We clean offices and shopping malls with our own staff and repair our machines in our own workshop.
We want an autonomous floor sweeping robot that does the daily dry sweep by itself.

1. Volume is 200 a year. Aim for a build cost of 7,500 euros each, with tooling spread over the first three years.
2. It sweeps hard floors and thin mats without water, at 0.7 m/s, in a path at least 500 mm wide, and close along walls.
3. It picks up everything from fine dust to litter 15 mm across, and holds at least 4 litres. Air that it blows out is filtered to HEPA H13.
4. One charge lasts eight hours of sweeping.
5. Ready to sweep, it is at most 700 mm long, 700 mm wide and 750 mm high, and weighs at most 105 kg. It turns round in narrow aisles.
6. It crosses floor edges of 10 mm, climbs ramps of 1:12, and stays put on them with the power off.
7. It works among the public. It finds people and furniture, stops before stairs, and has an emergency stop that halts every drive.
8. One person can push, pull and steer it by hand, also when it is switched off or its battery is empty. The hands are 800 to 1,000 mm above the floor, and what they hold bears 250 N downward.
9. Cleaning staff empty it and change whatever wears or clogs, without tools.
10. Motors, bearings and sensors are catalogue items that we can stock.
11. Staff set jobs and read faults at the machine.
12. It charges itself at our stations: two contacts 52 mm apart, 176 mm above the floor, 24 V and up to 25 A.

# The design

**What eight hours allow**

A 24 V, 50 Ah lithium iron phosphate battery, which really gives 25.6 V, holds 1,280 Wh and weighs 12 kg. With a tenth kept back, eight hours leave 1,280 x 0.9 / 8 = 144 W for everything.

That settles how dirt is lifted. The throat behind the brushes is 334 x 20 mm. Lifting grit by air alone takes roughly 10 m/s, or 67 L/s. A roller that throws the litter needs only 12 L/s, or 1.8 m/s, to carry the dust along. I allow the blower 35 W for that; 5.6 times the flow would take at least 195 W. So a roller throws, and air helps.

The estimated draw is roller 39, blower 35, computer and sensors 30, wheels 20, side brushes 10, and board, brakes and contactor 9: 143 W in all.

**Turning in an aisle**

Two driven wheels stand in the middle of the length, with one castor ahead and two behind. The shell's front corners then swing on a 343 mm radius. With the axle 200 mm further back the nose would swing on 523 mm.

Five supports on an uneven floor can leave the driven wheels hanging, so each is sprung, with 6 mm of travel up and 20 mm down. A swinging arm is the cheap way. But 8 N m at a 75 mm tyre is 107 N at the floor, and on an arm 100 mm long, pivoted 100 mm up, that shifts the tyre's load by 107 N. I use an upright profile rail instead, so drive and braking leave the load alone. The spring gives 8 N/mm x 24 mm = 192 N, and the wheel's own weight makes it about 240 N.

A 1:12 ramp needs 93.8 x 9.81 x 0.083 x 0.075 / 2 = 2.9 N m a wheel. The hub motors are rated at 8 N m, peak at 16, and carry 8 N m spring brakes. The hard case is the 50 mm rear castors at a 10 mm edge: an estimated 312 N, or 11.7 N m a wheel for a moment, against 331 N of grip at friction 0.6.

**Sweeping to the wall and up the throat**

Two 224 mm side brushes lean 3.5 degrees forward and outward, so they touch from the front round to the wall side. Their lowest tufts are 568 mm apart. Each drive lies on its bristles with about 9 N, which on a hard floor needs at most 9 x 0.4 x 0.112 = 0.4 N m; the worm gear motor gives 0.65. A knock swings the brush 30 mm inward against a spring.

The roller is 80 mm across, with pockets 18 mm deep. Its deck hangs from a pivot behind it, so floor drag lifts the deck instead of digging it in. With 3,000 N mm left after the relief spring, the roller needs 0.23 N m at friction 0.4 and 0.52 at 1.4. Motor and 2:1 belt give 0.75. A self-locking actuator raises the deck: 5,500 N mm / 59 mm = 93 N, of its 200, for about 20 mm at the roller.

A folded chute turns the litter down into a 2.5 L drawer, above the roller and ahead of the throat. Dust goes on into a 2.5 L bag and through an H13 panel.

**A handle that is too tall to stay up**

A fixed bar at hand height breaks the 750 mm limit. So the handle is a tiller, hinged at the top rear. Stowed, it carries the 10.1 inch touch screen at the front; swung 120 degrees, it brings the grips to 922 mm. Two torque hinges hold 10 N m against its 7.3, and an index plunger locks it for pushing.

Raised, the grips stand 219 mm behind the rear castors. There 250 N make 55 N m, while an estimated 47 keep the nose down. Two anti-tip wheels, 2 mm off the floor and 58 mm further back, cut this to 40 N m against an estimated 99.

**Seeing all round**

A lidar on top would have to look over the screen, and so over benches too. I split the body into two tiers and let it look out between them at about 410 mm, past three 12 mm posts and one hollow post for the cables. Depth cameras, ranging sensors and ultrasonics cover the near field.

Six cliff sensors guard the drops. The front pair sees the floor about 150 mm ahead of the trailing castor. At friction 0.6 the tyres stop the robot from 0.7 m/s in about 80 mm.

**What 200 a year will pay for**

The frame is an 8 mm steel base plate, laser-cut and tapped, with folded 3 mm bulkheads and uprights. The rear skins are rolled aluminium.

The cost aim decides the front shells. Injection moulding would give them bosses and clips, but needs a two-sided tool some 560 mm wide. I form them from ABS sheet over a one-sided tool. This asks for draft and plain 3 mm walls, so fixing blocks are bonded in.

Intricate pieces such as the bin's ends and the sensor holders are printed in PA12 and need no tool. The face, tiller head, bag box and wheel covers are moulded, with draft. Metal blocks and posts are sawn or turned from stock.

Bought are the hub motors, rails, 6001 bearings, belt, actuator, castors, blower, sensors and drives.

**Leads, assembly and repair**

Most leads leave the base through five split glands, which pass a plug; those between the tiers go through the hollow post's 19 mm bore. Slack is left at every moving part that a lead runs to. The front shell comes 300 mm forward with its sensors still plugged in.

The base plate is built up first: wheel slides, then the bench-built roller deck, bulkheads, suction and battery, electronics, wheels and brush drives. Lid and skins follow, then the upper tier and the tiller.

Side brushes pull off a magnet. The roller comes out sideways once the right brush and an end plate with one thumb screw are off.

**Check against the brief**

1. Cost: not costed. Formed shells, folded sheet and printed pieces serve it; the moulds are the risk. Whether 7,500 euros are enough isn't shown: parts, labour and the tooling's share over 600 robots have to be priced before release.
2. Speed: met, 0.7 m/s at 89 rpm. Path: 568 mm between the lowest tufts; that they miss no strip beside the roller is to be tested, and so are thin mats. Wall cleaning: to be tested; the bristles reach only 4 mm beyond the hub caps.
3. Litter: 18 mm pockets and a 20 mm throat suit 15 mm; pick-up to be tested. Capacity: met, 5 L, of which the drawer takes 2.5 L of litter and the bag 2.5 L of dust. The filter is H13; its seals are to be tested.
4. Eight hours: to be tested. The sum gives 8.06 hours, with almost no slack, and a battery that has lost 1% of its capacity falls short. So a larger battery or a lower draw has to be worked out for the pack's whole life.
5. Size: met, 623 x 633 x 651 mm over safety edge, bristles and stop button. Mass: met, 93.8 kg. Turning: met, on a radius of 343 mm over the shell and about 400 mm over the bristles.
6. Ramp and holding: met, 2.9 of 8 N m. The ramp's ends: to be tested; at its foot the anti-tip wheels touch the floor (58 / 12 = 4.8 mm, against their 2 mm gap), and at its top the tyres meet their bump stops. The 10 mm edge: to be tested; grip has only 6% in hand.
7. Stop button: met, it halts every drive through two contacts. People and stairs: to be tested. Safety among the public: missed, as there is no front bumper and everything ahead rests on the sensors. A soft bumper that cuts the drives must go round the nose; its give and the speed near people have to be worked out, as the brakes alone, with 213 N at the floor less 93.8 x 9.81 x 0.083 = 76 N down a ramp, take 93.8 x 0.7 x 0.7 / (2 x 137) = 0.168 m to stop the robot once they have closed, and the length limit leaves 77 mm.
8. Hand height: met, 922 mm. Moving it switched off: met, a button releases the brakes from the battery's reserve. With an empty battery: not shown; two nuts must be wound up more than 20 mm with a spanner to lift the tyres, and whether one person can do that inboard of the tyres, 40 mm above the floor, has to be tried. The 250 N: to be tested; where the tube bears on its stop, a 2 mm wall would take an estimated 107 MPa, and beside a weld it yields at 115. So the wall is 3 mm, for 107 x 2 / 3 = 71 MPa. With the grips 322 mm above the hinge and 215 mm behind it, a level pull bears on the stop 322 / 215 = 1.5 times as hard, so the wall must be checked for the hardest pull too. Pulling it safely: missed; with the rear castors trailing, a pull above about 51 N rocks the robot onto its anti-tip wheels, and one above about 107 N tips it back; once a pull has swung them round, less is enough. So the anti-tip wheels must swing out further back as the tiller rises; how far has to be worked out from the hardest pull that a person gives, and they may get in the way of feet. At a 10 mm edge a level pull loads the small rear wheels faster than it drags them up, so the grips must be lifted as well; whether one person manages that has to be tested.
9. Tool-free care: met for bin and roller, for bag and filter, whose door has two knurled thumb screws, as socket screws would need a key, and for side brushes whose carriers the workshop has screwed on beforehand; missed for the rubber skirts and skids, which are screwed on. Skirts and skids need clips that open by hand from the side, as they sit under a robot too heavy to lift; whether a hand reaches the clips, and whether they hold, has to be tested.
10. Catalogue items: met for the roller's bearings, all 6001. Motors, sensors and the wheels' rails are specified by type and rating only; makers' order numbers must be found for them, first for the hub motor with its brake.
11. Jobs and faults at the machine: the 10.1 inch touch screen and its computer are there; the software that sets jobs and shows faults isn't, and has to be written and tried with staff.
12. Charging station: contacts met, 52 mm apart at 176 mm, on 25 A leads. Docking by itself: to be tested.

The model that follows doesn't yet have the soft bumper, the anti-tip wheels that swing out or the clips. All of them hold up its release: the first two keep people from harm, and the brief asks for the clips.

design.py (build123d, millimetres) builds the pieces and their assembly, and ends with product, the parts list, where each made piece names the folder of its shop programs. Its other words: bodies: what moves as one, the first standing still; joins: how the copies of a body hold; joints: a tree, each at 0 in the pose drawn; stops: copies that meet at the end of a range; couples: gears, screws, belts and cables; followers: pushed along until they touch; rolls: how it runs on the floor; springs: their two ends; cables: drawn only; order: each copy with the way it comes from, and how far; show: about six seconds of the product at work; along: threaded on before the wire is fixed; yearly: how many are made in a year; spec: the ratings, loads, sizes and flows of such a product; drives: what moves each axis; tools: tool points with their payload. Part 1 of 6:

FILE: design.py
"""Waterless autonomous floor sweeper: two tiers, differential drive, two side brushes, a lifting roller deck and a fold-over tiller."""

import functools
import math

from build123d import *

# Forward is -y, the robot's left is +x, and the origin lies on the floor between the drive wheels.


def sin(angle):
    return math.sin(math.radians(angle))


def cos(angle):
    return math.cos(math.radians(angle))


def tan(angle):
    return math.tan(math.radians(angle))


UP, DOWN, LEFT, RIGHT, FORE, AFT = (0, 0, 1), (0, 0, -1), (1, 0, 0), (-1, 0, 0), (0, -1, 0), (0, 1, 0)
SIDES = (1, -1)
CUT = Mode.SUBTRACT
CLEAR = {3: 3.4, 4: 4.5, 5: 5.5, 6: 6.6}  # clearance holes
PITCH = {3: 0.5, 4: 0.7, 5: 0.8, 6: 1, 8: 1.25, 20: 1.5, 25: 1.5}
TAP_DEPTH, DRILL_DEPTH, REAM_DEPTH = 14, 18, 10  # blind holes
CLINCH = {3: (4.2, 6.3, 1.5), 4: (5.4, 7.9, 2)}  # self-clinching nuts: hole, body, height
TAPPING_PILOT, TAPPING_CLEAR = 2.8, 3.9  # for 3.5 mm tapping screws
INSERT_LENGTH, LONG_INSERT = 6, 12
RIVET_D, RIVET_HOLE, RIVET_GRIP, RIVET_HEAD, RIVET_BULB, RIVET_MANDREL = 4, 4.1, 7, (8.4, 0.6, 1.7), 5.8, 2.45
BUSH_FIT, BUSH_ROOM, END_PLAY = 0.04, 1.4, 0.6  # a plastic bush's oversize for an H7 seat, the room beside its flange, and the play between a pin's clips
FOAM_SQUEEZE = 0.3
WASHER_T = 1.6
MOULD_WALL, MOULD_DRAFT, FIT_DRAFT = 2.5, 1, 0.6  # the smaller draft is for faces that locate something

# Lower tier
WALL = 3
HALF = 280
DRAFT, DRAFT_Y = 1, -60  # the formed shells narrow toward the nose
SEAM_Y, SEAM_GAP = -42, 0.5
FRONT_Y, CORNER_R, CORNER_Y = -297, 185, -85
REAR_Y, REAR_R = 292, 225
SKIRT_Z, REAR_SKIRT_Z, LID_Z, LID_T = 87, 72, 397, 4
NOSE_Y, NOSE_R, NOSE_Z, NOSE_LEAN = -323, 450, 104, 30
FACET_Y, FACET_X, FACET_FRONT, FACET_BLEND, CREASE_BLEND = -194, 209, -270, 9, 7
BULGE_Z, BULGE_SLOPE, BULGE_FRONT_Z, BULGE_FRONT_SLOPE = 226, 23, 218, 32
ARCH_R, ARCH_Z = 81, 78  # it clears the tyre by 3 mm with the wheel on its bump stop
DOOR_Y, DOOR_Z, DOOR_R = -129, 224, 10
SIDE_SCREW_Y, SHELL_SCREW_Z, DOOR_SCREW_Z = -53, (245, 306), (152, 197)
SKIN_SCREW_Y, SKIN_SCREW_Z = (0, 52), (181, 244)
HATCH_Y, HATCH_Z, HATCH_W, HATCH_H, HATCH_R = 14, 302, 96, 62, 10
HATCH_FLANGE, HATCH_T, HATCH_HINGE, HATCH_WELL, HATCH_OPEN = 1.5, 4.4, 34, (68, 42, 30), 181.5
HATCH_SCREW_PITCH, HATCH_MAGNET, HATCH_MAGNET_D, HATCH_NOTCH = 82, (0, -25.5), 8, (22, 24, 6, 2.4)
CAP_Z, CAP_TURN, CAP_D, CAP_HOLE = 335, 32, 66, 56
BEZEL_W, BEZEL_H, BEZEL_Z, BEZEL_PROUD, BEZEL_WINDOW, LENS_RISE, LENS_DEPTH = 72, 81, 134, 4, (57, 63), 4, 9
RANGER_PITCH = 38
SONAR_Z, SONAR_D = (321, 350), 19
REAR_SONAR_X, REAR_SONAR_Z = 40, 108  # they see a foot or a child behind
EDGE_T, EDGE_H, EDGE_LIP, EDGE_TURN = 8, 22, 5, 35  # the safety edge round the rear skin's foot
RELEASE_X, RELEASE_D, RELEASE_THREAD, RELEASE_DEPTH, RELEASE_TAB, RELEASE_TRAVEL = 22.5, 12, 12, 18, 5, 1.5  # the brake release button, beside the breaker
NOSE_CAMERA_Z, NOSE_WINDOW, CHIN_CAMERA_Z, CHIN_WINDOW, CAMERA = 122, (88, 18), 446, (100, 17), (78, 12, 8)
LIDAR_Y, LIDAR_D, LIDAR_RISE, LIDAR_PITCH = -219, 72, 20, 92
LID_HOLE, LID_HOLE_D = (-195, -55), 7  # the spare hole beside the cable post
BLOCK, SHORT_BLOCK, LONG_BLOCK = 15, 15, 32  # blocks that the skins are screwed by: each is screwed to its plate first and bonded to the skin in place

# Frame
BASE_Z, BASE_T, BASE_HALF, BASE_FRONT = 135, 8, 274, -280
UNDER_Z = BASE_Z - BASE_T
FRAME_T, FRAME_TOP = 3, LID_Z - LID_T
FRONT_WALL_Y, FRONT_WALL_HALF, REAR_WALL_Y, REAR_WALL_HALF = -130, 266, 170, 218
SPACER_H, UPRIGHT_SPACER_Y = 30, (-30, 8)
SHELF_Z = BASE_Z + SPACER_H
GROMMET_HOLE, GROMMET_BORE = 30, 24
FRONT_GROMMETS, REAR_GROMMETS = [(-203, 270), (-5, 300), (222, 270), (-15, 263)], [(-165, 240), (165, 240)]
GLAND, GLAND_BORE, GLAND_H = 25, 15, 28  # split glands: a plug passes the open hole, and the halves close round its lead
BASE_GLANDS = [*[(s * x, y) for x, y in ((191, 106), (72, -186)) for s in SIDES], (0, 146)]
TIP_X, TIP_Y, TIP_GAP = 75, 266, 2  # anti-tip wheels: a hard pull on the tiller rocks the robot 1 degree onto them, and it rolls on
TIP_POST, TIP_BOLT_X, TIP_WHEEL, TIP_AXLE, TIP_THREAD = (30, 20), 8, (50, 18), (10, 20), (8, 13)
TIP_AXLE_Z = TIP_GAP + TIP_WHEEL[0] / 2
TIP_FOOT = TIP_AXLE_Z - TIP_POST[1] / 2

# Drive wheels. Their arms slide upright, so neither driving nor braking changes the load on the tyres.
WHEEL_R, TYRE_X, TYRE_W, COVER_R, HUB_CAP_X = 75, 250, 39, 71, 313
AXLE_D, AXLE_FLATS, AXLE_COLLAR, AXLE_SCREW_Y, AXLE_CAP_T, AXLE_NIP = 16, 14, 3, 17, 10, 0.3
ARM_X, ARM_W, ARM_TOP, ARM_END, ARM_LEG_Y = 232, 26, 99, -30, 70
ELBOW_X, ELBOW_D, ELBOW_Y = 211, 9, 16  # the motor's lead leaves its shaft rearward
AXLE_FOOT = WHEEL_R - AXLE_FLATS / 2
ARM_BOTTOM = AXLE_FOOT + AXLE_NIP  # the flats stand proud of their slot, so the cap clamps the shaft
ARM_BUMP, ARM_DROOP, BUFFER_Y, BUFFER_H = 6, 20, -11, 22  # the bump stop gives under 0.5 mm
WELL_X, WELL_Y = TYRE_X - 4, 67  # the base plate's notch for the tyre
SPRING_Y, SPRING_D, SPRING_WIRE, SPRING_POCKET, SPRING_HOLE, SEAT_T = 41, 22, 3, 3, 8, 2
SEAT_D, SEAT_SPIGOT, SEAT_THREAD, SEAT_H = SPRING_D + 2, 15, 6, 12
SPRING_LENGTH = SHELF_Z - SEAT_T - ARM_TOP + SPRING_POCKET
SPRING_FREE, SPRING_COILS = 91, 15  # 8 N/mm: with its own weight 240 N on each tyre, and 280 N astride a 10 mm step
DROOP_Z = ARM_BOTTOM - ARM_DROOP
RAIL, RAIL_WAIST, RAIL_PITCH, RAIL_SINK, RAIL_Y, RAIL_Z = (140, 20, 17.5), 14.6, 60, (9.5, 8.5), 92, 168  # profile rail 20: 55 N m at peak torque, of its 200
CARRIAGE, CARRIAGE_STEEL, CARRIAGE_GAP, CARRIAGE_BOLTS, CARRIAGE_Z = (77.5, 44, 30), 50.5, 4.6, (36, 32), 176
SLIDE_BLOCK, SLIDE_BOLTS, SLIDE_DOWEL = (44, 30, 68), (12, 7), 8

# Castors: wheel, tread width, height, the fork's nose, trail, plate, bolt pitch
FRONT_CASTOR, FRONT_CASTOR_Y = dict(d=80, w=46, h=107, nose=14.5, trail=-30, plate=(92, 56), bolts=(76, 40)), -232
REAR_CASTOR, REAR_CASTOR_X, REAR_CASTOR_Y = dict(d=50, w=20, h=67, nose=14, trail=22, plate=(58, 48), bolts=(46, 34)), 180, 186
RISER, SHORT_SPACER = UNDER_Z - REAR_CASTOR["h"], UNDER_Z - FRONT_CASTOR["h"]
RISER_STAGGER = 6  # the castor's screws lie that far behind the riser's own, which stand on both sides of the bulkhead

# Side brushes; heights along the brush axis from the disc's rim
BRUSH_X, BRUSH_Y, BRUSH_Z = 207, -206, 46
BRUSH_TILT, BRUSH_ROLL = 3.5, 3.5  # nose down and outer side down: the tufts touch from the front round to the wall side, beyond the hub cap
BRUSH_R, BRUSH_DROP, DISC_R, DISC_H, TUFTS = 112, 36.2, 70, 12, 72
DISC_HOLE, DISC_HOLE_R = 6, 48
GUARD_R, GUARD_FOOT, BRUSH_ARM_Z = 40, 15, 33
HUB_FLATS, HUB_FOOT, HUB_TOP, HUB_SET_Z = 19, 15.5, 29.5, 22  # a hexagon drives the brush and a magnet holds it: it is pulled 10 mm down and drawn out
CARRIER_D, CARRIER_PILOT, CARRIER_TOP, CARRIER_BOLTS = 44, 15.6, 24, 16
GEARBOX_BOLTS, GEARBOX_H = (20, 28), 33
BRUSH_PIVOT_Y, BRUSH_SAG, BRUSH_FLOAT = -141, 2.5, 5  # the arm's weight lies on the bristles
BRUSH_FLANGE, BRUSH_TONGUE = 24, (19, 24)  # the arm's outer ear runs on beside the gearbox as a flange
SWING_X, SWING_Y, BRUSH_SWING = 10, -125, 22  # a knock swings the brush 30 mm inward, behind the shell's corner; its post stands outboard of it
SWING_BLOCK, SWING_POST, SWING_FLANGE, SWING_PLAY = (44, 49, 22), (12, 6.2), (24, 2.8), 0.4
SWING_REACH, SWING_PIN, SWING_NECK, SWING_SLOT = 29, (8, 35), 5, 10  # the pin that stops the swing and takes its spring
SWING_SPRING, SWING_SPRING_Z = (8, 1.2, 43), 143  # outside, wire, and from pin to screw: 27 N holds the brush out, and 58 N brings it back
SWING_POST_H = SWING_FLANGE[1] + SWING_BLOCK[2] + 2 + SWING_PLAY
PIVOT_Z, PIVOT_BLOCK, PIVOT_BOLT_Y = 112, (38, 36, 25), 12

# Roller deck. It hangs from a pivot behind the roller, so the floor's drag lifts it: 3000 N mm / (168 + 112 mu) gives at most
# 15 N on the vanes and 0.23 N m on the roller at mu 0.4, and 0.53 N m at mu 1.4. Two skids take over once the vanes are squeezed 3 mm.
ROLLER_Y, ROLLER_R, ROLLER_HALF, ROLLER_CORE, ROLLER_CAP, VANES, VANE_T = -48, 40, 158, 40, (50, 8), 6, 6
DECK_HALF, CHEEK_T, HOOD_T, CHEEK_FOOT = 167, 4, 2, 12
HOOD_FRONT, HOOD_TOP, LIP_TOP = -96, 83, 97  # raised, the deck stays clear of the base plate until the actuator's upper end switch has opened
THROAT_FRONT, THROAT_REAR, THROAT_Z, THROAT_LEAN = -44, -24, 138, 5  # where it passes the base plate: 12 L/s rise through it at 1.8 m/s, and paper and fine sand fall at 1 to 1.5
THROAT_KNEE_Z, HOOD_FLARE, WALL_FLARE = 108, 16, 19  # below the knee it leans back, onto the roller's tangent
PILE, PILE_GAP = (7, 5), 4.2  # the throat seal's width and height, and the gap that it closes
RAMP_Z, RAMP_SLOPE, RAMP_LENGTH = 35, 62, 17  # ramp and wall shroud the vanes within 3.5 mm
LIP_NOSE, LIP_BLADE, LIP_T, LIP_TRAIL = 9, 10.5, 1.5, 20  # the rubber carries the ramp down to 12 mm, and its blade trails from there to the floor
SKID_Y, SKID_SOLE, SKID_GAP, SKID_TOP, SKID_T, SKID_BOLTS = (-10, 34), (10, 18), 2, 22, 5, [(7, 17), (26, 17)]
CHEEK_NOSE, ROLLER_ROOM = [(HOOD_FRONT + 22, CHEEK_FOOT), (HOOD_FRONT, CHEEK_FOOT + 18)], 1.5  # the nose clears the bristles of a brush that has swung in
DECK_PIVOT_Y, DECK_SAG, DECK_LIFT = 120, 2.9, 7.1
DECK_BLOCK_X = DECK_HALF - BUSH_ROOM - PIVOT_BLOCK[0] / 2
RELIEF_Y, RELIEF_TAB_Z, RELIEF_D, RELIEF_WIRE, RELIEF_COILS, RELIEF_LENGTH, RELIEF_FREE = 14, 100, 12, 1.3, 16, 42, 58  # 24 N takes 2500 of the deck's 5500 N mm; its nut sets the roller's force
SKIRT_T, SKIRT_GRIP, SKIRT_EDGE, CLAMP_HALF, SKIRT_SCREW_X, FRONT_SKIRT, SKIRT_NOTCH = 2, 1.7, 6, 5, (-150, -90, -30, 30, 90, 150), 72, (48, 14)
HOUSING_D, HOUSING_FLANGE, HOUSING_T, HOUSING_BORE, HOUSING_BOLTS = 36, 54, 4, 22, 22.5
DRIVE_FACE, IDLER_FACE = DECK_HALF + CHEEK_T, DECK_HALF + 2 * CHEEK_T
THROAT_WINDOW = (2 * (DRIVE_FACE + PILE_GAP), THROAT_REAR - THROAT_FRONT + 2 * (HOOD_T + PILE_GAP))
END_PLATE_R, END_PLATE_SCREW, END_PLATE_PINS, END_PLATE_PIN, PLATE_HANDLE, KNOB_D = 44, (-89, 89), [(-74, 91), (-37, 91)], (4, 10), (10, 2, 60), 18
END_PLATE_OUT = [(-24, 0, 0), (0, 0, 0.5 - CHEEK_FOOT), (-150, -192, 0)]  # by its handle: off its dowels, down onto the floor, and out ahead of the tyre
ROLLER_OUT = [(-45, 0, 0), (0, -64, 0), (-480, 0, 0)]  # right side brush and end plate off, the roller leaves its dog, rolls under the front skirt and is drawn out ahead of the tyre
JOURNAL, BEARING_D, BEARING_W, BEARING_SEAT, SHAFT_SEAT = 12, 28, 8, 27.98, 12.01  # 6001, sealed, with C3 clearance, since both rings are pressed: seats N7 and m5
DOG, DOG_X, HAIR_POCKET = 14, 145, 5
DRIVE_END, DRIVE_FLAT, IDLER_END = 29, (5.5, 10), 2
BELT_PITCH, BELT_W, BELT_TEETH, ROLLER_TEETH, MOTOR_TEETH, BELT_CENTRES, BELT_RISE = 5, 9, 64, 32, 16, 99.18, 10  # HTD 5M
MOTOR_Y, MOTOR_Z, MOTOR_BOLTS = ROLLER_Y + BELT_CENTRES * cos(BELT_RISE), ROLLER_R + BELT_CENTRES * sin(BELT_RISE), 47.14  # NEMA 23 flange
PULLEY_X, PULLEY_FACE, PULLEY_RIM, PULLEY_HUB = 178.5, 11, 1.5, 8
MOTOR_SHAFT, MOTOR_FLAT = 21, 16  # NEMA 23, 8 mm; the pulley's hub faces the motor
PULLEY_W = PULLEY_FACE + 2 * PULLEY_RIM
GUARD_EARS = [(-84, 52), (0, 81)]
LIFT_X, LIFT_Y, LIFT_PIN_Z, LIFT_BOLTS, LIFT_H = -DECK_HALF - CHEEK_T / 2, 61, 74, 44, 110
LIFT_DOWN, LIFT_UP = 3, 7  # from where the roller touches the floor; at its lower end switch the rod leaves the deck floating

# Bin, chute and suction
TUNNEL_T, TUNNEL_REAR, TUNNEL_TOP, TUNNEL_START, TUNNEL_END, TUNNEL_SCREW_Z = 1.5, -52.5, 218, -202, 226, 236
DROP_FRONT, DROP_REAR, PLENUM_TOP = -117, -59, 234  # the opening in the tunnel's roof, and the box that leads the air to the hose
MOUTH_X, MOUTH_REAR, MOUTH_TOP, BIN_PLAY = 238, -47, 226, 0.5
RUNNER, RUNNER_Y = (10, 4), (-114, -64)
BIN_T, BIN_FRONT, BIN_REAR, BIN_TOP, BIN_START, BIN_STOP = 1, -124, -53.5, 216, -234, -240  # 2.5 L
BIN_SEAL_T, BIN_SEAL_GAP = 5, 3.6  # a face seal of soft foam: the magnets close it, and it doesn't drag
BIN_END = MOUTH_X + BIN_SEAL_GAP
BIN_FLOOR, BIN_MID, BIN_LAP, BIN_MAGNET_Z, BIN_REED = BASE_Z + RUNNER[1] + 0.1, -90, 12, 168, (-67, 204)
BIN_PULL = (-122, -90, 9)  # the finger lip behind the door's lower edge
CHUTE_T, CHUTE_HALF, CHUTE_FOOT, CHUTE_EAR_Y = 1.5, 176, 18, (-43, -23)
CHUTE = [(-118, TUNNEL_TOP + TUNNEL_T), (-92.5, 245), (-50, 245), (-32, 227), (-16.5, 162), (-16.5, BASE_Z)]  # the inside of the hood: it narrows like the throat again, and turns the litter into the bin
HOSE_D, HOSE_BORE, HOSE_BEND, OUTLET_X, INLET_X, HOSE_Z = 44, 38, 55, -238, -40, 355
BOX_HALF, BOX_FRONT, BOX_REAR, BOX_FLOOR, BOX_TOP, BOX_RIM = 115, REAR_WALL_Y + FRAME_T, 272, 215, 385, 124
FILTER_Z, FILTER_H, FILTER_HALF, FILTER_BAND, FILTER_LEDGE, PREFILTER_H = 226, 20, 107.8, 7, 8, 5
FILTER_FRONT = BOX_FRONT + WALL + (1 - FOAM_SQUEEZE) * FILTER_BAND
BAG_DOOR_TURN, BAG_DOOR_Z = 18.5, 212
BLOWER_X, BLOWER_Y, BLOWER_R, BLOWER_H, MOUNT_H, BLOWER_OUT = -85, 228, 45, 61, 15, (235, 184)
BLOWER_EARS = [(-53, -14), (53, -14), (-35, 36), (35, 36)]
GASKET_T, BLOWER_SEAL_T, PAD_T = 3, 5, 10
MUFFLER = (-20, 90, 213, 257, 206)
DOCK_Z, DOCK_WINDOW, CONTACT_X, CONTACT, CONTACT_BOLTS = 176, (92, 40), 26, (36, 26, 6), 22
DOCK_HALF, DOCK_FRONT, DOCK_BOLTS, LUG = 38, 260, (24, 276), (9.5, 1, 16)  # the lug's width, thickness and reach

# Supply and electronics
BATTERY, BATTERY_X, BATTERY_Y, STRAP_W, STRAP_T = (296, 120, 190), 24, 58, 44, 2  # as near the axle as the chute allows, and beside the lift
BATTERY_PAD, BATTERY_GAP = (40, 6), 4.3
BOARD_T, BOARD_RISE, BOARD_EDGE, BOARD_R, BOARD_HOLE = 2, 8, 5, 3, 3.2
POWER_BOARD, POWER_BOARD_AT = (150, 104), (-115, 332)
CONTROL_BOARD, CONTROL_BOARD_AT = (180, 120), (110, 324)
WHEEL_DRIVE, WHEEL_DRIVE_AT = (150, 97, 31), (-115, 208)
ROLLER_DRIVE, ROLLER_DRIVE_AT = (110, 60, 28), (55, 195)
CONTACTOR, CONTACTOR_AT = (68, 44, 52), (185, 195)
CHARGE_RELAY, CHARGE_RELAY_AT = (84, 56, 32), (165, 315)
CHARGE_BEND, CHARGE_TURN = 40, (201, 149)  # the 11 mm charging cables' bend radius, and the centre of their turn round the rear bulkhead
DOCK_DIODE, DOCK_DIODE_AT = (72, 40, 20), (142, 176)
COMPUTER, COMPUTER_AT = (186, 120, 50), (150, 15)
CONVERTER, CONVERTER_AT = (94, 74, 32), (-140, 20)
RADIO, RADIO_AT = (106, 70, 26), (-110, -150)
SPEAKER_AT, SPEAKER_BOLTS = (110, -170), 42
CLIFF_SPOTS = [(84, -270, 0), (249, -150, 90), (112, 236, 160)]  # on the left: x, y, and the turn of its look from straight ahead
CLIFF_TILT, CLIFF_SEAT, CLIFF_BOLTS, CLIFF_PITCH = 35, (1, 10), (13, -11), 30  # they see the floor 150 mm ahead of the wheel that they guard; it stops in 100
CASE_FOOT, CASE_TAB = 3, 6
POWER_PLUGS = {"converter": (-12, 40), "logic": (22, 40), "wheels": (-48, -40), "roller": (-12, -40), "blower": (22, -40), "brushes": (52, -40)}
MAIN_PLUGS, MAIN_PITCH, MAIN_RISE = {"battery": -1, "contactor": 1}, 10.9, 5  # a shrouded, keyed XT90 at each end of the board
CONTROL_PLUGS = {**{name: (x, 52) for name, x in (("logic", -60), ("computer", -44), ("wake", -32), ("stop", -14), ("dock", 5), ("bin", 17), ("edge", 28), ("battery", 40), ("coil", 54), ("charge", 68))},
                 **{name: (x, -52) for name, x in (("wheels", -66), ("roller", -51), ("right brush", -33), ("left brush", -15), ("lift", 3), ("brushes", 21), ("right brake", 38), ("left brake", 51), ("release", 64))},
                 **{name: (-82, y) for name, y in (("sonars", 28), ("right ranger", 10), ("right cliff", -8), ("rear sonars", -26))},
                 **{name: (82, y) for name, y in (("blower", 28), ("left ranger", 10), ("left cliff", -8), ("rear cliff", -26))}}
TERMINAL_X, TERMINAL_Y, CHARGE_X, SIGNAL_X = 110, -46, 70, 40  # on the battery

# Upper tier; rows of the front shell: height, front, corner radius, where the corner begins
UPPER_HALF, UPPER_SEAM_Y, UPPER_REAR_Y, UPPER_REAR_R = 264, -58, 281, 200
CHIN_Z, LEDGE_Z, TOP_Z, COVER_T = 437, 577, 619, 2
UPPER_ROWS = [(CHIN_Z, -303, 165, -112), (456, -321, 165, -128), (LEDGE_Z, -274, 205, -60)]
RAMP_TOP_Y, RAMP_FOOT_Y = -54, -88
TRAY_Z, TRAY_T = 448, 8
POST_D, POSTS = 12, [(220, 125), (-220, 125), (0, -20)]
CABLE_POST, CABLE_POST_D, CABLE_POST_BORE, CABLE_POST_SPIGOT, SPIGOT = (-229, -60), 25, 19, 22, 3
PILLAR_TOP = LEDGE_Z - 3
LEDGE_PILLARS = [(s * x, y) for x, y in ((191, -194), (20, -135)) for s in SIDES]
WELL_PILLARS = [(s * 36, y) for y in (40, 188) for s in SIDES]
WELL_HALF, WELL_REAR, WELL_FLARE = 53, 258, (86, -45)
CHANNEL_HALF, CHANNEL_FLANGE, CHANNEL_Y = 51.4, 74, (10, 275)
WELL_SCREWS_AT, WELL_END_SCREW_X = [(s * x, y) for x, y in ((63, 90), (63, 155), (67, 269)) for s in SIDES], 43
STOP_AT, SOCKET_AT, KEY_AT = (-178, 112), (-198, 42), (-42, 562)

# Tiller and face
FACE_Y, FACE_Z, FACE_TILT, FACE_W, FACE_H, FACE_D = -252, 648, 9, 298, 177, 36
RECESS_Z, RECESS_SLOPE, RECESS_BLEND = 460, 14, 5
SCREEN_W, SCREEN_H, SCREEN_DOWN, SCREEN_SUNK, SCREEN_BEVEL, SCREEN_SILL = 230, 156, 93, 2, 6, 1.5
PANEL_W, PANEL_H = 228, 149  # a stock 10.1 inch module
FACE_BOSSES, FACE_BOSS_TIP = [(s * 132, v) for v in (-20, -145) for s in SIDES], 16
HEAD_BOSSES, HEAD_FLANGE, HEAD_WALL = [(s * 58, v) for v in (-14, -52) for s in SIDES], 66, 3.5
TILLER_W, TILLER_H, TILLER_T, TILLER_LAP = 100, 40, 3, 40
HINGE_Y, HINGE_Z, TILLER_SWING = 212, 600, 120
KNUCKLE_BORE, KNUCKLE_SEAT, LOOP_X, LOOP_Y, LOOP_HOLE = 13.7, (14, 31), -22, HINGE_Y - 36, 20
STOP_BAR, STOP_BAR_RISE = (20, 8), 19
TORQUE_ARM, TORQUE_ARM_T, HINGE_HOLE, LEAD_CLIP_EAR = 22, 3, 14.1, 10  # two friction cartridges hold 10 N m against the tiller's 7.3, so it stays where it is left
SECTOR_R, SECTOR_T, LATCH_Y, LATCH_Z, LATCH_PLAY, LATCH_BLOCK = 68, 8, HINGE_Y - 91.5, 554, 0.8, (96, 25, 40)
PLUNGER_THREAD, PLUNGER_LENGTH, PLUNGER_HEX, PLUNGER_PIN, PLUNGER_TRAVEL, PLUNGER_KNOB = 20, 33, 10, 12, 12, (33, 32)
PLUNGER_OUT = HINGE_Y - math.sqrt(SECTOR_R**2 - (HINGE_Z - LATCH_Z - PLUNGER_PIN / 2 + 1) ** 2) - LATCH_Y - PLUNGER_LENGTH  # stowed, its tip rides on the sector's rim
REED_Y, REST_Y = -8, 22  # the rests stand on the steel well beside its pillars, so one may lean on the stowed tiller
BAR_Y, BAR_Z, BAR_D, BAR_WALL, GRIP_D, GRIP_X, GRIP_END = -174, 625, 22, 3, 30, 162, 258
HEAD_TOP, TILLER_FRONT, TILLER_REAR = BAR_Z + 15, BAR_Y + BAR_D / 2 + 0.1 + HEAD_WALL, HINGE_Y - 9

# Pivot pins: diameter, length between the clips; clips to DIN 6799: groove, outside, thickness
CLIPS = {8: (7, 14, 0.9)}
PIN_TIP, PIN_PLAY, PIN_HOLE = 2.5, 0.04, 0.05
BRUSH_PIN = (8, SWING_BLOCK[0] + 2 * (BUSH_ROOM + FRAME_T) + END_PLAY)
DECK_PIN = (8, PIVOT_BLOCK[0] + 2 * BUSH_ROOM + CHEEK_T + END_PLAY)
LIFT_PIN = (8, 16)


# ---------------------------------------------------------------- places

def aim(point, axis=UP, across=None):
    """A place at point whose z runs along axis."""
    return Location(Plane(point, x_dir=across or (AFT if abs(Vector(axis).normalized().X) > 0.999 else Vector(LEFT) - Vector(axis).normalized() * Vector(axis).normalized().X), z_dir=axis))


def grid(x, y):
    return [(i * x / 2, j * y / 2) for i in SIDES for j in SIDES]


def ring(radius, count, start=0):
    return [(radius * cos(start + 360 * k / count), radius * sin(start + 360 * k / count)) for k in range(count)]


def side_x(y):
    """Half width of the lower front shell."""
    return HALF + (y - DRAFT_Y) * tan(DRAFT)


def throat_y(wall, z):
    """The inside of a wall of the throat. Above the knee it leans so that it keeps its place in the seal as the deck rises."""
    flare = HOOD_FLARE if wall == THROAT_FRONT else WALL_FLARE
    return wall + (max(z, THROAT_KNEE_Z) - BASE_Z) * tan(THROAT_LEAN) + max(THROAT_KNEE_Z - z, 0) * tan(flare)


def against(centre, radius, turn, s, z):
    """Where a glued block sits in a round corner: x points away from the wall."""
    reach = math.sqrt(radius**2 - (BLOCK / 2) ** 2)
    return aim((s * (centre[0] + reach * cos(turn)), centre[1] + reach * sin(turn), z), UP, (-s * cos(turn), -sin(turn), 0))


def on_wall(at, rise=0):
    """A place on the front bulkhead, facing forward."""
    return aim((at[0], FRONT_WALL_Y - FRAME_T - rise, at[1]), FORE)


FACET_TURN = math.degrees(math.atan2(FACET_Y - FACET_FRONT, side_x(FACET_Y) - FACET_X))
CORNER = (side_x(CORNER_Y) - CORNER_R / cos(DRAFT), CORNER_Y)
REAR_CORNER, UPPER_CORNER = (HALF - REAR_R, REAR_Y - REAR_R), (UPPER_HALF - UPPER_REAR_R, UPPER_REAR_Y - UPPER_REAR_R)
BEZELS = [aim((s * (side_x(FACET_Y) + FACET_X) / 2, (FACET_Y + FACET_FRONT) / 2, BEZEL_Z), (s * sin(FACET_TURN), -cos(FACET_TURN), 0), (cos(FACET_TURN), s * sin(FACET_TURN), 0)) for s in SIDES]
NOSE_CAMERA = aim((0, NOSE_Y + (NOSE_CAMERA_Z - NOSE_Z) * tan(NOSE_LEAN), NOSE_CAMERA_Z), (0, -cos(NOSE_LEAN), sin(NOSE_LEAN)))
CHIN_LEAN = math.degrees(math.atan2(UPPER_ROWS[0][1] - UPPER_ROWS[1][1], UPPER_ROWS[1][0] - CHIN_Z))
CHIN_CAMERA = aim((0, UPPER_ROWS[0][1] - (CHIN_CAMERA_Z - CHIN_Z) * tan(CHIN_LEAN), CHIN_CAMERA_Z), (0, -cos(CHIN_LEAN), -sin(CHIN_LEAN)))
SONARS = [aim((0, FRONT_Y, z), FORE) for z in SONAR_Z]
REAR_SONARS = [aim((s * REAR_SONAR_X, REAR_Y, REAR_SONAR_Z), AFT) for s in SIDES]
HATCHES = [aim((s * HALF, HATCH_Y, HATCH_Z), (s, 0, 0), (0, s, 0)) for s in SIDES]
HATCH_AXIS = (0, HATCH_H / 2 - HATCH_T / 2, HATCH_FLANGE + 0.2 + HATCH_T / 2)
CAP = aim((-REAR_CORNER[0] - REAR_R * cos(CAP_TURN), REAR_CORNER[1] + REAR_R * sin(CAP_TURN), CAP_Z), (-cos(CAP_TURN), sin(CAP_TURN), 0), (-sin(CAP_TURN), -cos(CAP_TURN), 0))
FACE = Plane((0, FACE_Y, FACE_Z), x_dir=LEFT, z_dir=(0, -cos(FACE_TILT), sin(FACE_TILT)))
RECESS_FLOOR = Plane((0, UPPER_ROWS[1][1], RECESS_Z), x_dir=LEFT, z_dir=(0, -sin(RECESS_SLOPE), cos(RECESS_SLOPE)))
WHEELS = [aim((s * TYRE_X, 0, WHEEL_R), (s, 0, 0), UP) for s in SIDES]
ARMS = [Pos(s * ARM_X, 0, 0) for s in SIDES]
STATORS = [p * Rot(0, 0, turn) for p, turn in zip(WHEELS, (180, 0))]
RAILS, CARRIAGES = [[aim((s * ARM_X, RAIL_Y, z), AFT, UP) for s in SIDES] for z in (RAIL_Z, CARRIAGE_Z)]
SLIDE_BLOCKS = [Pos(s * ARM_X, RAIL_Y + CARRIAGE[2] + SLIDE_BLOCK[1] / 2, BASE_Z) for s in SIDES]
TIP_POSTS = [Pos(s * TIP_X, TIP_Y, 0) for s in SIDES]
TIP_AXLES = [p * aim((-s * TIP_POST[0] / 2, 0, TIP_AXLE_Z), (-s, 0, 0)) for p, s in zip(TIP_POSTS, SIDES)]
ARCHES = [p * Pos(ARCH_Z - WHEEL_R, 0) for p in WHEELS]
BRUSH_ARMS = [Pos(s * BRUSH_X, BRUSH_Y, BRUSH_Z) * Rot(BRUSH_TILT, 0, 0) for s in SIDES]
BRUSHES = [a * Rot(0, s * BRUSH_ROLL, 0) for a, s in zip(BRUSH_ARMS, SIDES)]
GEARBOXES = [b * Pos(0, 0, BRUSH_ARM_Z + FRAME_T) * Rot(0, 0, turn) for b, turn in zip(BRUSHES, (0, 180))]
SWING_BLOCKS = [aim((s * BRUSH_X, BRUSH_PIVOT_Y, PIVOT_Z), (0, 0, s), (s, 0, 0)) for s in SIDES]
SWING_POSTS = [aim((s * (BRUSH_X + SWING_X), SWING_Y, UNDER_Z), DOWN) for s in SIDES]
SWING_PINS = [aim((s * (BRUSH_X + SWING_X), SWING_Y - SWING_REACH, SWING_SPRING_Z), UP, (s, 0, 0)) for s in SIDES]
SWING_SLOTS = [Pos(s * (BRUSH_X + SWING_X), SWING_Y, BASE_Z) * Rot(0, 0, -s * BRUSH_SWING / 2) * Pos(0, -SWING_REACH * cos(BRUSH_SWING / 2)) for s in SIDES]
PIVOT_BLOCKS = [Pos(s * DECK_BLOCK_X, DECK_PIVOT_Y, PIVOT_Z) for s in SIDES]
CASTORS = [Pos(0, FRONT_CASTOR_Y, FRONT_CASTOR["h"]), *[Pos(s * REAR_CASTOR_X, REAR_CASTOR_Y, REAR_CASTOR["h"]) for s in SIDES]]
HOUSINGS = [aim((s * x, ROLLER_Y, ROLLER_R), (s, 0, 0), UP) for s, x in zip(SIDES, (DRIVE_FACE, IDLER_FACE))]
BEARINGS = [HOUSINGS[n] * Pos(0, 0, -k * BEARING_W) for n, k in ((0, 1), (0, 2), (1, 1))]
BELT_WAY = (0, cos(BELT_RISE), sin(BELT_RISE))
PULLEYS = [aim((PULLEY_X, ROLLER_Y, ROLLER_R), LEFT, UP), aim((PULLEY_X + PULLEY_W, MOTOR_Y, MOTOR_Z), RIGHT, UP)]
ROLLER_MOTOR = aim((DECK_HALF, MOTOR_Y, MOTOR_Z), LEFT, UP)
THROAT = Pos(0, throat_y((THROAT_FRONT + THROAT_REAR) / 2, BASE_Z - BASE_T / 2), BASE_Z)
RAMP = aim((0, throat_y(THROAT_REAR, RAMP_Z), RAMP_Z), (0, sin(RAMP_SLOPE), -cos(RAMP_SLOPE)), RIGHT)  # at the ramp's top, y up the slope
SKIRTS = [aim((0, HOOD_FRONT, LIP_TOP - CLAMP_HALF), FORE), RAMP * Pos(0, SKIRT_EDGE - RAMP_LENGTH, HOOD_T)]
BLOWER = Pos(BLOWER_X, BLOWER_Y, BASE_Z + MOUNT_H)
CASES = [on_wall(WHEEL_DRIVE_AT), on_wall(ROLLER_DRIVE_AT), on_wall(CONTACTOR_AT), aim((*COMPUTER_AT, TRAY_Z), UP, AFT), Pos(*CONVERTER_AT, TRAY_Z), Pos(*RADIO_AT, TRAY_Z),
         aim((CHARGE_RELAY_AT[0], REAR_WALL_Y + FRAME_T, CHARGE_RELAY_AT[1]), AFT, UP), aim((DOCK_DIODE_AT[0], REAR_WALL_Y + FRAME_T, DOCK_DIODE_AT[1]), AFT)]
CASE_SIZES = [WHEEL_DRIVE, ROLLER_DRIVE, CONTACTOR, COMPUTER, CONVERTER, RADIO, CHARGE_RELAY, DOCK_DIODE]
PACK = Pos(BATTERY_X, BATTERY_Y, BASE_Z)
BOARDS = [on_wall(POWER_BOARD_AT, BOARD_RISE), on_wall(CONTROL_BOARD_AT, BOARD_RISE)]
CLIFF_HOLDERS = [Pos(s * x, y, UNDER_Z) * Rot(0, 0, s * turn) * aim((0, 0, 0), DOWN) for x, y, turn in CLIFF_SPOTS for s in SIDES]
CLIFF_SEAT_AT = Pos(0, *CLIFF_SEAT) * Rot(-CLIFF_TILT, 0, 0)
CLIFFS = [h * CLIFF_SEAT_AT for h in CLIFF_HOLDERS]
CONTACTS = [aim((s * CONTACT_X, REAR_Y - CONTACT[2] + 0.5, DOCK_Z), AFT) for s in SIDES]
KEY = aim((-UPPER_HALF, *KEY_AT), RIGHT)
LATCH = aim((0, LATCH_Y, LATCH_Z), FORE)
HINGES = [aim((s * TILLER_W / 2, HINGE_Y, HINGE_Z), (s, 0, 0), FORE) for s in SIDES]
LEAD_CLIP = aim((LOOP_X - LEAD_CLIP_EAR, LATCH_Y + LATCH_BLOCK[1] / 2, PILLAR_TOP - LATCH_BLOCK[2]), DOWN)
TILLER_STOP = Pos(0, HINGE_Y, HINGE_Z) * Rot(-TILLER_SWING, 0, 0) * aim((0, -STOP_BAR_RISE, (TILLER_H + STOP_BAR[1]) / 2), LEFT)
HATCH_FITTINGS = [h * Pos(0, 0, 2.5 - HATCH_WELL[2]) for h in HATCHES]
RELEASE = HATCH_FITTINGS[1] * Pos(RELEASE_X, 0)

FRONT_TOP_BLOCKS = [aim((0, FRONT_Y + WALL + 0.08, FRAME_TOP - BLOCK), UP, AFT), *[against(CORNER, CORNER_R - WALL, -51, s, FRAME_TOP - BLOCK) for s in SIDES],
                    *[aim((s * (side_x(-73) - WALL), -73, FRAME_TOP - BLOCK), UP, (-s * cos(DRAFT), sin(DRAFT), 0)) for s in SIDES]]
REAR_TOP_BLOCKS = [against(REAR_CORNER, REAR_R - WALL, 39, s, FRAME_TOP - BLOCK) for s in SIDES]
CHEEK_BLOCKS = [aim((s * (UPPER_HALF - WALL + (-74 - UPPER_SEAM_Y) * tan(DRAFT)), -74, TRAY_Z), UP, (-s * cos(DRAFT), sin(DRAFT), 0)) for s in SIDES]
COVER_BLOCKS = [against(UPPER_CORNER, UPPER_REAR_R - WALL, 26, s, TOP_Z - COVER_T - BLOCK) for s in SIDES]
FRONT_FOOT_BLOCKS = [aim((s * 160, FACET_FRONT + WALL, BASE_Z), UP, AFT) for s in SIDES]
REAR_FOOT_BLOCKS = [against(REAR_CORNER, REAR_R - WALL, 60, s, BASE_Z) for s in SIDES]
TRAY_BLOCKS = [*[aim((s * (UPPER_HALF - WALL), -20, TRAY_Z), UP, (-s, 0, 0)) for s in SIDES], *[against(UPPER_CORNER, UPPER_REAR_R - WALL, 55, s, TRAY_Z) for s in SIDES]]
RAMP_BLOCKS = [aim((s * (UPPER_HALF - WALL), -36, TOP_Z - COVER_T - BLOCK), UP, (-s, 0, 0)) for s in SIDES]
COVER_BLOCKS += [aim((s * WELL_END_SCREW_X, UPPER_REAR_Y - WALL, TOP_Z - COVER_T - BLOCK), UP, FORE) for s in SIDES]
WING = Vector(-WELL_FLARE[1], WELL_FLARE[0] - CHANNEL_HALF).normalized()
COVER_BLOCKS += [aim((s * ((CHANNEL_HALF + WELL_FLARE[0]) / 2 + FRAME_T * WING.X), WELL_FLARE[1] / 2 + FRAME_T * WING.Y, TOP_Z - COVER_T - BLOCK), UP, (s * WING.X, WING.Y, 0)) for s in SIDES]
SHORT_BLOCKS = FRONT_TOP_BLOCKS + REAR_TOP_BLOCKS + CHEEK_BLOCKS + COVER_BLOCKS
LONG_BLOCKS = FRONT_FOOT_BLOCKS + REAR_FOOT_BLOCKS + TRAY_BLOCKS + RAMP_BLOCKS


def in_blocks(blocks, length, z, axis):
    return [aim((*tuple((b * Pos(length - BLOCK / 2, 0, 0)).position)[:2], z), axis) for b in blocks]


def behind(places, grip):
    """Where the nuts of these screws stand."""
    return [p * aim((0, 0, -grip), DOWN) for p in places]


def case_bolts(size):
    return [(s * (size[0] / 2 - CASE_TAB), 0) for s in SIDES]


def board_bolts(size):
    return grid(size[0] - 2 * BOARD_EDGE, size[1] - 2 * BOARD_EDGE)


# Screws: each place lies under the head, with z pointing out of the work.
SHELL_SCREWS = [aim((s * side_x(SIDE_SCREW_Y + 2), SIDE_SCREW_Y, z), (s, 0, 0)) for s in SIDES for z in SHELL_SCREW_Z]
SKIN_SCREWS = [aim((s * HALF, y, z), (s, 0, 0)) for s in SIDES for y in SKIN_SCREW_Y for z in SKIN_SCREW_Z]
BIN_DOOR_SCREWS, FIXED_DOOR_SCREWS = [[aim((s * HALF, SIDE_SCREW_Y, z), (s, 0, 0)) for z in DOOR_SCREW_Z] for s in SIDES]
HATCH_SCREWS = [h * Pos(s * HATCH_SCREW_PITCH / 2, 0, HATCH_FLANGE) for h in HATCHES for s in SIDES]
LID_BLOCK_SCREWS = in_blocks(FRONT_TOP_BLOCKS + REAR_TOP_BLOCKS, SHORT_BLOCK, LID_Z, UP)
LID_FRAME_SCREWS = [aim((s * x, y, LID_Z)) for x, y in ((262, -20), (262, 48), (120, -115), (120, 155)) for s in SIDES]
FRONT_FOOT_SCREWS, REAR_FOOT_SCREWS = [in_blocks(b, LONG_BLOCK, UNDER_Z, DOWN) for b in (FRONT_FOOT_BLOCKS, REAR_FOOT_BLOCKS)]
TRAY_SCREWS = in_blocks(CHEEK_BLOCKS, SHORT_BLOCK, TRAY_Z - TRAY_T, DOWN) + in_blocks(TRAY_BLOCKS, LONG_BLOCK, TRAY_Z - TRAY_T, DOWN)
CHIN_SCREWS = [aim((s * 100, -272, TRAY_Z - TRAY_T), DOWN) for s in SIDES]
COVER_BLOCK_SCREWS = in_blocks(COVER_BLOCKS, SHORT_BLOCK, TOP_Z, UP) + in_blocks(RAMP_BLOCKS, LONG_BLOCK, TOP_Z, UP)
COVER_WELL_SCREWS = [aim((x, y, TOP_Z)) for x, y in WELL_SCREWS_AT]
POST_FOOT_SCREWS, POST_HEAD_SCREWS = [aim((*p, FRAME_TOP), DOWN) for p in POSTS], [aim((*p, TRAY_Z)) for p in POSTS]
PILLAR_SCREWS = [aim((*p, TRAY_Z - TRAY_T), DOWN) for p in LEDGE_PILLARS + WELL_PILLARS]
LEDGE_SCREWS, WELL_SCREWS = [aim((*p, LEDGE_Z)) for p in LEDGE_PILLARS], [aim((*p, LEDGE_Z)) for p in WELL_PILLARS]
LIDAR_SCREWS = [aim((s * LIDAR_PITCH / 2, LIDAR_Y, LID_Z)) for s in SIDES]
FRONT_WALL_SCREWS = [aim((x, FRONT_WALL_Y - 21, BASE_Z + FRAME_T)) for x in (-185, -110, 0, 110, 185)]
REAR_WALL_SCREWS = [aim((x, REAR_CASTOR_Y - RISER_STAGGER + REAR_CASTOR["bolts"][1] / 2, BASE_Z + FRAME_T)) for x in (-70, 70)]
RISER_SCREWS = [aim((s * REAR_CASTOR_X + x, REAR_CASTOR_Y - RISER_STAGGER + y, BASE_Z + FRAME_T * (y > 0))) for s in SIDES for x, y in grid(*REAR_CASTOR["bolts"])]
REAR_CASTOR_SCREWS = [c * aim((x, y, -2.5), DOWN) for c in CASTORS[1:] for x, y in grid(*REAR_CASTOR["bolts"])]

FRONT_CASTOR_SCREWS = [CASTORS[0] * aim((x, y, -2.5), DOWN) for x, y in grid(*FRONT_CASTOR["bolts"])]
UPRIGHT_SCREWS = [aim((s * ARM_X, y, SHELF_Z + FRAME_T)) for s in SIDES for y in UPRIGHT_SPACER_Y]
DROOP_BOLTS = [aim((s * ARM_X, SPRING_Y, SHELF_Z + FRAME_T)) for s in SIDES]
TIP_SCREWS = [p * Pos(j * TIP_BOLT_X, 0, BASE_Z) for p in TIP_POSTS for j in SIDES]
RELIEF_BOLTS = [aim((0, RELIEF_Y, BASE_Z - 0.5))]
BUFFERS = [aim((s * ARM_X, BUFFER_Y, UNDER_Z), DOWN) for s in SIDES]
SLIDE_SCREWS = [b * aim((j * SLIDE_BOLTS[0], -j * SLIDE_BOLTS[1], -BASE_T), DOWN) for b in SLIDE_BLOCKS for j in SIDES]
RAIL_SCREWS = [r * Pos(k * RAIL_PITCH, 0, RAIL[2] - RAIL_SINK[1]) for r in RAILS for k in (-1, 0, 1)]
CARRIAGE_SCREWS = [c * Pos(x, y, CARRIAGE[2] + SLIDE_BLOCK[1]) for c in CARRIAGES for x, y in grid(*CARRIAGE_BOLTS)]
SWING_SCREWS = [p * Pos(0, 0, SWING_POST_H + WASHER_T) for p in SWING_POSTS]
ANCHOR_SCREWS = [p * Pos(SWING_SPRING[2], 0, 2) for p in SWING_PINS]
AXLE_SCREWS = [aim((s * ARM_X, j * AXLE_SCREW_Y, AXLE_FOOT - AXLE_CAP_T), DOWN) for s in SIDES for j in SIDES]
PIVOT_SCREWS = [b * aim((0, j * PIVOT_BOLT_Y, UNDER_Z - PIVOT_BLOCK[2] - PIVOT_Z), DOWN) for b in PIVOT_BLOCKS for j in SIDES]
GEARBOX_SCREWS = [b * aim((x, y, BRUSH_ARM_Z - 2.5), DOWN) for b in BRUSHES for x, y in grid(*GEARBOX_BOLTS)]
BRUSH_SCREWS = [b * aim((x, y, DISC_H - 5), DOWN) for b in BRUSHES for x, y in ring(CARRIER_BOLTS, 3, -90)]
HUB_SET_SCREWS = [b * aim((0, 3.5 + 6, HUB_SET_Z), AFT) for b in BRUSHES]
HOUSING_SCREWS = [h * Pos(x, y, HOUSING_T) for h in HOUSINGS for x, y in ring(HOUSING_BOLTS, 3)]
MOTOR_SCREWS = [ROLLER_MOTOR * Pos(x, y, CHEEK_T) for x, y in grid(MOTOR_BOLTS, MOTOR_BOLTS)]
PULLEY_SET_SCREWS = [p * aim((flat + 5, 0, PULLEY_W + PULLEY_HUB / 2), LEFT) for p, flat in zip(PULLEYS, (DRIVE_FLAT[0], 3.5))]
GUARD_SCREWS = [aim((DRIVE_FACE + 4, y, z), LEFT) for y, z in GUARD_EARS]
HANDLE = aim((-IDLER_FACE, *END_PLATE_SCREW), RIGHT)
END_PLATE_SCREWS = [HANDLE * Pos(0, 0, PLATE_HANDLE[2])]
SKIRT_SCREWS, LIP_NUTS = [[p * Pos(x, 0, SKIRT_GRIP + HOOD_T) for x in SKIRT_SCREW_X] for p in SKIRTS]
LIP_STUDS = [SKIRTS[1] * Pos(x, 0, -HOOD_T) for x in SKIRT_SCREW_X]  # flush in the ramp, so that hair finds no hold
SKID_SCREWS = [aim((s * (DRIVE_FACE + SKID_T), y, z), (s, 0, 0)) for s in SIDES for y, z in SKID_BOLTS]
LIFT_SCREWS = [aim((LIFT_X, LIFT_Y + j * LIFT_BOLTS / 2, BASE_Z + 4)) for j in SIDES]
TUNNEL_SCREWS = [aim((x, FRONT_WALL_Y + TUNNEL_T, TUNNEL_SCREW_Z), AFT) for x in (-195, -25, 130, 210)]
TUNNEL_END_SCREWS = [aim((x, FRONT_WALL_Y - FRAME_T, TUNNEL_SCREW_Z - 5), FORE) for x in (BIN_STOP, TUNNEL_START - 10)]
MOUTH_SCREWS = [aim(((TUNNEL_END + MOUTH_X) / 2, FRONT_WALL_Y - FRAME_T, MOUTH_TOP + z), FORE) for z in (3, 15)]
CHUTE_SCREWS = [aim((s * (CHUTE_HALF + CHUTE_FOOT - 7), y, BASE_Z + CHUTE_T)) for s in SIDES for y in CHUTE_EAR_Y]
BOX_SCREWS = [aim((s * (BOX_HALF - 20), BOX_FRONT + WALL, z), AFT) for s in SIDES for z in (BOX_FLOOR + 50, BOX_TOP - 20)]
BAG_DOOR_SCREWS = [aim((s * (BOX_HALF + 3.5), BOX_REAR + 8, (BOX_FLOOR + BOX_TOP) / 2), AFT) for s in SIDES]
BLOWER_SCREWS = [BLOWER * Pos(x, y, 4) for x, y in BLOWER_EARS]
MUFFLER_SCREWS = [aim((MUFFLER[1] + 6, y, BASE_Z + 4)) for y in (MUFFLER[2] + 8, MUFFLER[3] - 8)]
DOCK_SCREWS = [aim((s * DOCK_BOLTS[0], DOCK_BOLTS[1], UNDER_Z), DOWN) for s in SIDES]
CONTACT_SCREWS = [c * aim((j * CONTACT_BOLTS / 2, 0, -6), DOWN) for c in CONTACTS for j in SIDES]
LUGS = [c * aim((0, 0, 0), DOWN) for c in CONTACTS]
TERMINAL_SCREWS = [p * Pos(0, 0, LUG[1]) for p in LUGS]
STRAP_SCREWS = [PACK * Pos(x, y, STRAP_T) for x, y in grid(BATTERY[0] + 32, STRAP_W / 2)]
BATTERY_STOP_SCREWS = [PACK * Pos(x, y, SHORT_SPACER) for x, y in grid(160, BATTERY[1] + 12)]
WALL_CASE_SCREWS = [c * Pos(x, y, CASE_FOOT) for c, size in zip(CASES, (WHEEL_DRIVE, ROLLER_DRIVE, CONTACTOR)) for x, y in case_bolts(size)]
TRAY_CASE_SCREWS = [c * Pos(x, y, CASE_FOOT) for c, size in zip(CASES[3:], (COMPUTER, CONVERTER, RADIO)) for x, y in case_bolts(size)]
RELAY_SCREWS = [c * Pos(x, y, CASE_FOOT) for c, size in zip(CASES[6:], CASE_SIZES[6:]) for x, y in case_bolts(size)]
STANDOFFS = [b * Pos(x, y, -BOARD_RISE) for b, size in zip(BOARDS, (POWER_BOARD, CONTROL_BOARD)) for x, y in board_bolts(size)]
BOARD_SCREWS = [p * Pos(0, 0, BOARD_RISE + BOARD_T) for p in STANDOFFS]
SPEAKER_SCREWS = [aim((SPEAKER_AT[0] + x, SPEAKER_AT[1] + y, TRAY_Z + 3)) for x, y in grid(SPEAKER_BOLTS, SPEAKER_BOLTS)]
HOLDER_SCREWS = [h * Pos(s * CLIFF_BOLTS[0], CLIFF_BOLTS[1], CASE_FOOT) for h in CLIFF_HOLDERS for s in SIDES]
CLIFF_SCREWS = [c * Pos(s * CLIFF_PITCH / 2, 0, CASE_FOOT) for c in CLIFFS for s in SIDES]
RANGER_SCREWS = [b * aim((s * RANGER_PITCH / 2, LENS_RISE, -LENS_DEPTH - 5), DOWN) for b in BEZELS for s in SIDES]
FACE_SCREWS = [Location(FACE) * aim((u, v, -FACE_BOSS_TIP - MOULD_WALL), DOWN) for u, v in FACE_BOSSES]
HEAD_SCREWS = [Location(FACE) * aim((u, v, -FACE_D - HEAD_WALL), DOWN) for u, v in HEAD_BOSSES]
LATCH_SCREWS = [aim((x, LATCH_Y + LATCH_BLOCK[1] / 2 + y, LEDGE_Z)) for x, y in grid(LATCH_BLOCK[0] - 12, LATCH_BLOCK[1] - 12)]
HINGE_SCREWS = [h * Pos(TORQUE_ARM, 0, CHANNEL_HALF + FRAME_T + TORQUE_ARM_T - TILLER_W / 2) for h in HINGES]
LEAD_CLIP_SCREWS = [LEAD_CLIP * Pos(0, 0, 1.6)]
TILLER_RIVETS = [aim((s * 36, TILLER_FRONT + y, HINGE_Z - TILLER_H / 2), DOWN) for y in (9, TILLER_LAP - 8) for s in SIDES]
BAR_SCREWS = [aim((s * 36, TILLER_FRONT, BAR_Z), AFT) for s in SIDES]

# Clinch nuts, heat-set inserts, bushes, pins and magnets
LID_NUTS, WELL_NUTS, SKIRT_NUTS = behind(LID_FRAME_SCREWS, LID_T + FRAME_T), behind(COVER_WELL_SCREWS, COVER_T + FRAME_T), behind(SKIRT_SCREWS, 2 * HOOD_T + SKIRT_GRIP)
DOOR_INSERTS = [p * Pos(0, 0, -WALL) for p in BIN_DOOR_SCREWS + FIXED_DOOR_SCREWS]
BOX_INSERTS = [p * Pos(0, 0, -8) for p in BAG_DOOR_SCREWS]
DOCK_INSERTS = [p * Pos(0, 0, -BASE_T) for p in DOCK_SCREWS]
SLIDE_DOWELS = [b * Pos(j * SLIDE_BOLTS[0], j * SLIDE_BOLTS[1], -BASE_T) for b in SLIDE_BLOCKS for j in SIDES]
END_PLATE_DOWELS = [aim((-DECK_HALF, *p), RIGHT) for p in END_PLATE_PINS]
SWING_BUSHES = [aim((s * (BRUSH_X + SWING_X), SWING_Y, PIVOT_Z + j * SWING_BLOCK[2] / 2), (0, 0, j)) for s in SIDES for j in SIDES]
BLOCK_BUSHES = [b * aim((j * size[0] / 2, 0, 0), (j, 0, 0)) for blocks, size in ((SWING_BLOCKS, SWING_BLOCK), (PIVOT_BLOCKS, PIVOT_BLOCK)) for b in blocks for j in SIDES]
TILLER_AXIS = aim((0, HINGE_Y, HINGE_Z), LEFT, DOWN)
BRUSH_PINS = [aim((s * BRUSH_X, BRUSH_PIVOT_Y, PIVOT_Z), LEFT, DOWN) for s in SIDES]
DECK_PINS = [aim((s * (DECK_BLOCK_X + CHEEK_T / 2), DECK_PIVOT_Y, PIVOT_Z), LEFT, DOWN) for s in SIDES]
LIFT_PINS = [aim((LIFT_X, LIFT_Y, LIFT_PIN_Z), LEFT, DOWN)]
BRUSH_CLIPS, DECK_CLIPS, LIFT_CLIPS = [
    [p * aim((0, 0, j * (size[1] / 2 + 0.1)), (0, 0, j)) for p in pins for j in SIDES]
    for pins, size in ((BRUSH_PINS, BRUSH_PIN), (DECK_PINS, DECK_PIN), (LIFT_PINS, LIFT_PIN))]
HATCH_PINS = [h * aim((s * (HATCH_HINGE - 8), *HATCH_AXIS[1:]), (s, 0, 0)) for h in HATCHES for s in SIDES]
HATCH_MAGNETS = [h * Pos(*HATCH_MAGNET, z) for h in HATCHES for z in (0, HATCH_FLANGE + 0.2)]
BIN_MAGNETS = [aim((BIN_STOP, BIN_MID, BIN_MAGNET_Z), way) for way in (RIGHT, LEFT)]
REED_MAGNETS = [aim((BIN_STOP, *BIN_REED), LEFT), Pos(0, REED_Y, HINGE_Z - TILLER_H / 2 + TILLER_T)]  # 40 mm or more from any other magnet
REEDS = [aim((BIN_STOP - 0.5, *BIN_REED), LEFT), aim((0, REED_Y, LEDGE_Z))]

# Other copies
SIDE_DOORS = [aim((s * (HALF - WALL / 2) - WALL / 2, 0, 0), LEFT) for s in SIDES]
GRIPS = [aim((s * GRIP_X, BAR_Y, BAR_Z), (s, 0, 0)) for s in SIDES]
SPRINGS = [Pos(s * ARM_X, SPRING_Y, ARM_TOP - SPRING_POCKET) for s in SIDES]
RELIEF = Pos(0, RELIEF_Y, RELIEF_TAB_Z - RELIEF_LENGTH)
DROOP_WASHERS = [*[aim((s * ARM_X, SPRING_Y, DROOP_Z), DOWN) for s in SIDES], RELIEF * aim((0, 0, 0), DOWN)]
RUNNERS = [Pos(0, y, BASE_Z) for y in RUNNER_Y]
GROMMETS = [*[on_wall(g) for g in FRONT_GROMMETS], *[aim((x, REAR_WALL_Y, z), FORE) for x, z in REAR_GROMMETS]]
HOSE_CLIPS = [aim((OUTLET_X, BIN_MID, PLENUM_TOP + 17), UP, AFT), aim((INLET_X, BOX_FRONT - 16, HOSE_Z), FORE)]
SHORT_SPACERS = [CASTORS[0] * Pos(x, y, 0) for x, y in grid(*FRONT_CASTOR["bolts"])] + [p * Pos(0, 0, -SHORT_SPACER) for p in BATTERY_STOP_SCREWS]
LIFT = Pos(LIFT_X, LIFT_Y, 0)
ROLLER = aim((0, ROLLER_Y, ROLLER_R), LEFT, UP)
BELT = aim((PULLEY_X + PULLEY_RIM + PULLEY_FACE / 2, ROLLER_Y, ROLLER_R), LEFT, BELT_WAY)
STOP, SOCKET = Pos(*STOP_AT, TOP_Z), Pos(*SOCKET_AT, TOP_Z)
GLANDS = [Pos(x, y, BASE_Z) for x, y in BASE_GLANDS]
LOOP = aim((LOOP_X, LOOP_Y, HINGE_Z - TILLER_H / 2), DOWN)
BATTERY_PADS = [PACK * Pos(s * (BATTERY[0] / 2 - 24), 0, BATTERY[2]) for s in SIDES]
SKIDS = [aim((s * (DRIVE_FACE + SKID_T / 2) - SKID_T / 2, 0, 0), LEFT) for s in SIDES]
RESTS = [aim((s * 30, REST_Y, LEDGE_Z), DOWN) for s in SIDES]


# ---------------------------------------------------------------- features that recur

def block(x0, x1, y0, y1, z0, z1, mode=Mode.ADD):
    with Locations(((x0 + x1) / 2, (y0 + y1) / 2, (z0 + z1) / 2)):
        Box(abs(x1 - x0), abs(y1 - y0), abs(z1 - z0), mode=mode)


def rod(places, d, z0, z1, mode=Mode.ADD, draft=0):
    """A cylinder from z0 to z1 along the z of each place; with draft, it narrows toward z1."""
    with Locations(*[(p if isinstance(p, Location) else Pos(*p)) * Pos(0, 0, (z0 + z1) / 2) for p in places]):
        radii = (d / 2, d / 2 - abs(z1 - z0) * tan(draft))[::1 if z1 > z0 else -1]
        Cone(*radii, abs(z1 - z0), mode=mode) if draft else Cylinder(d / 2, abs(z1 - z0), mode=mode)
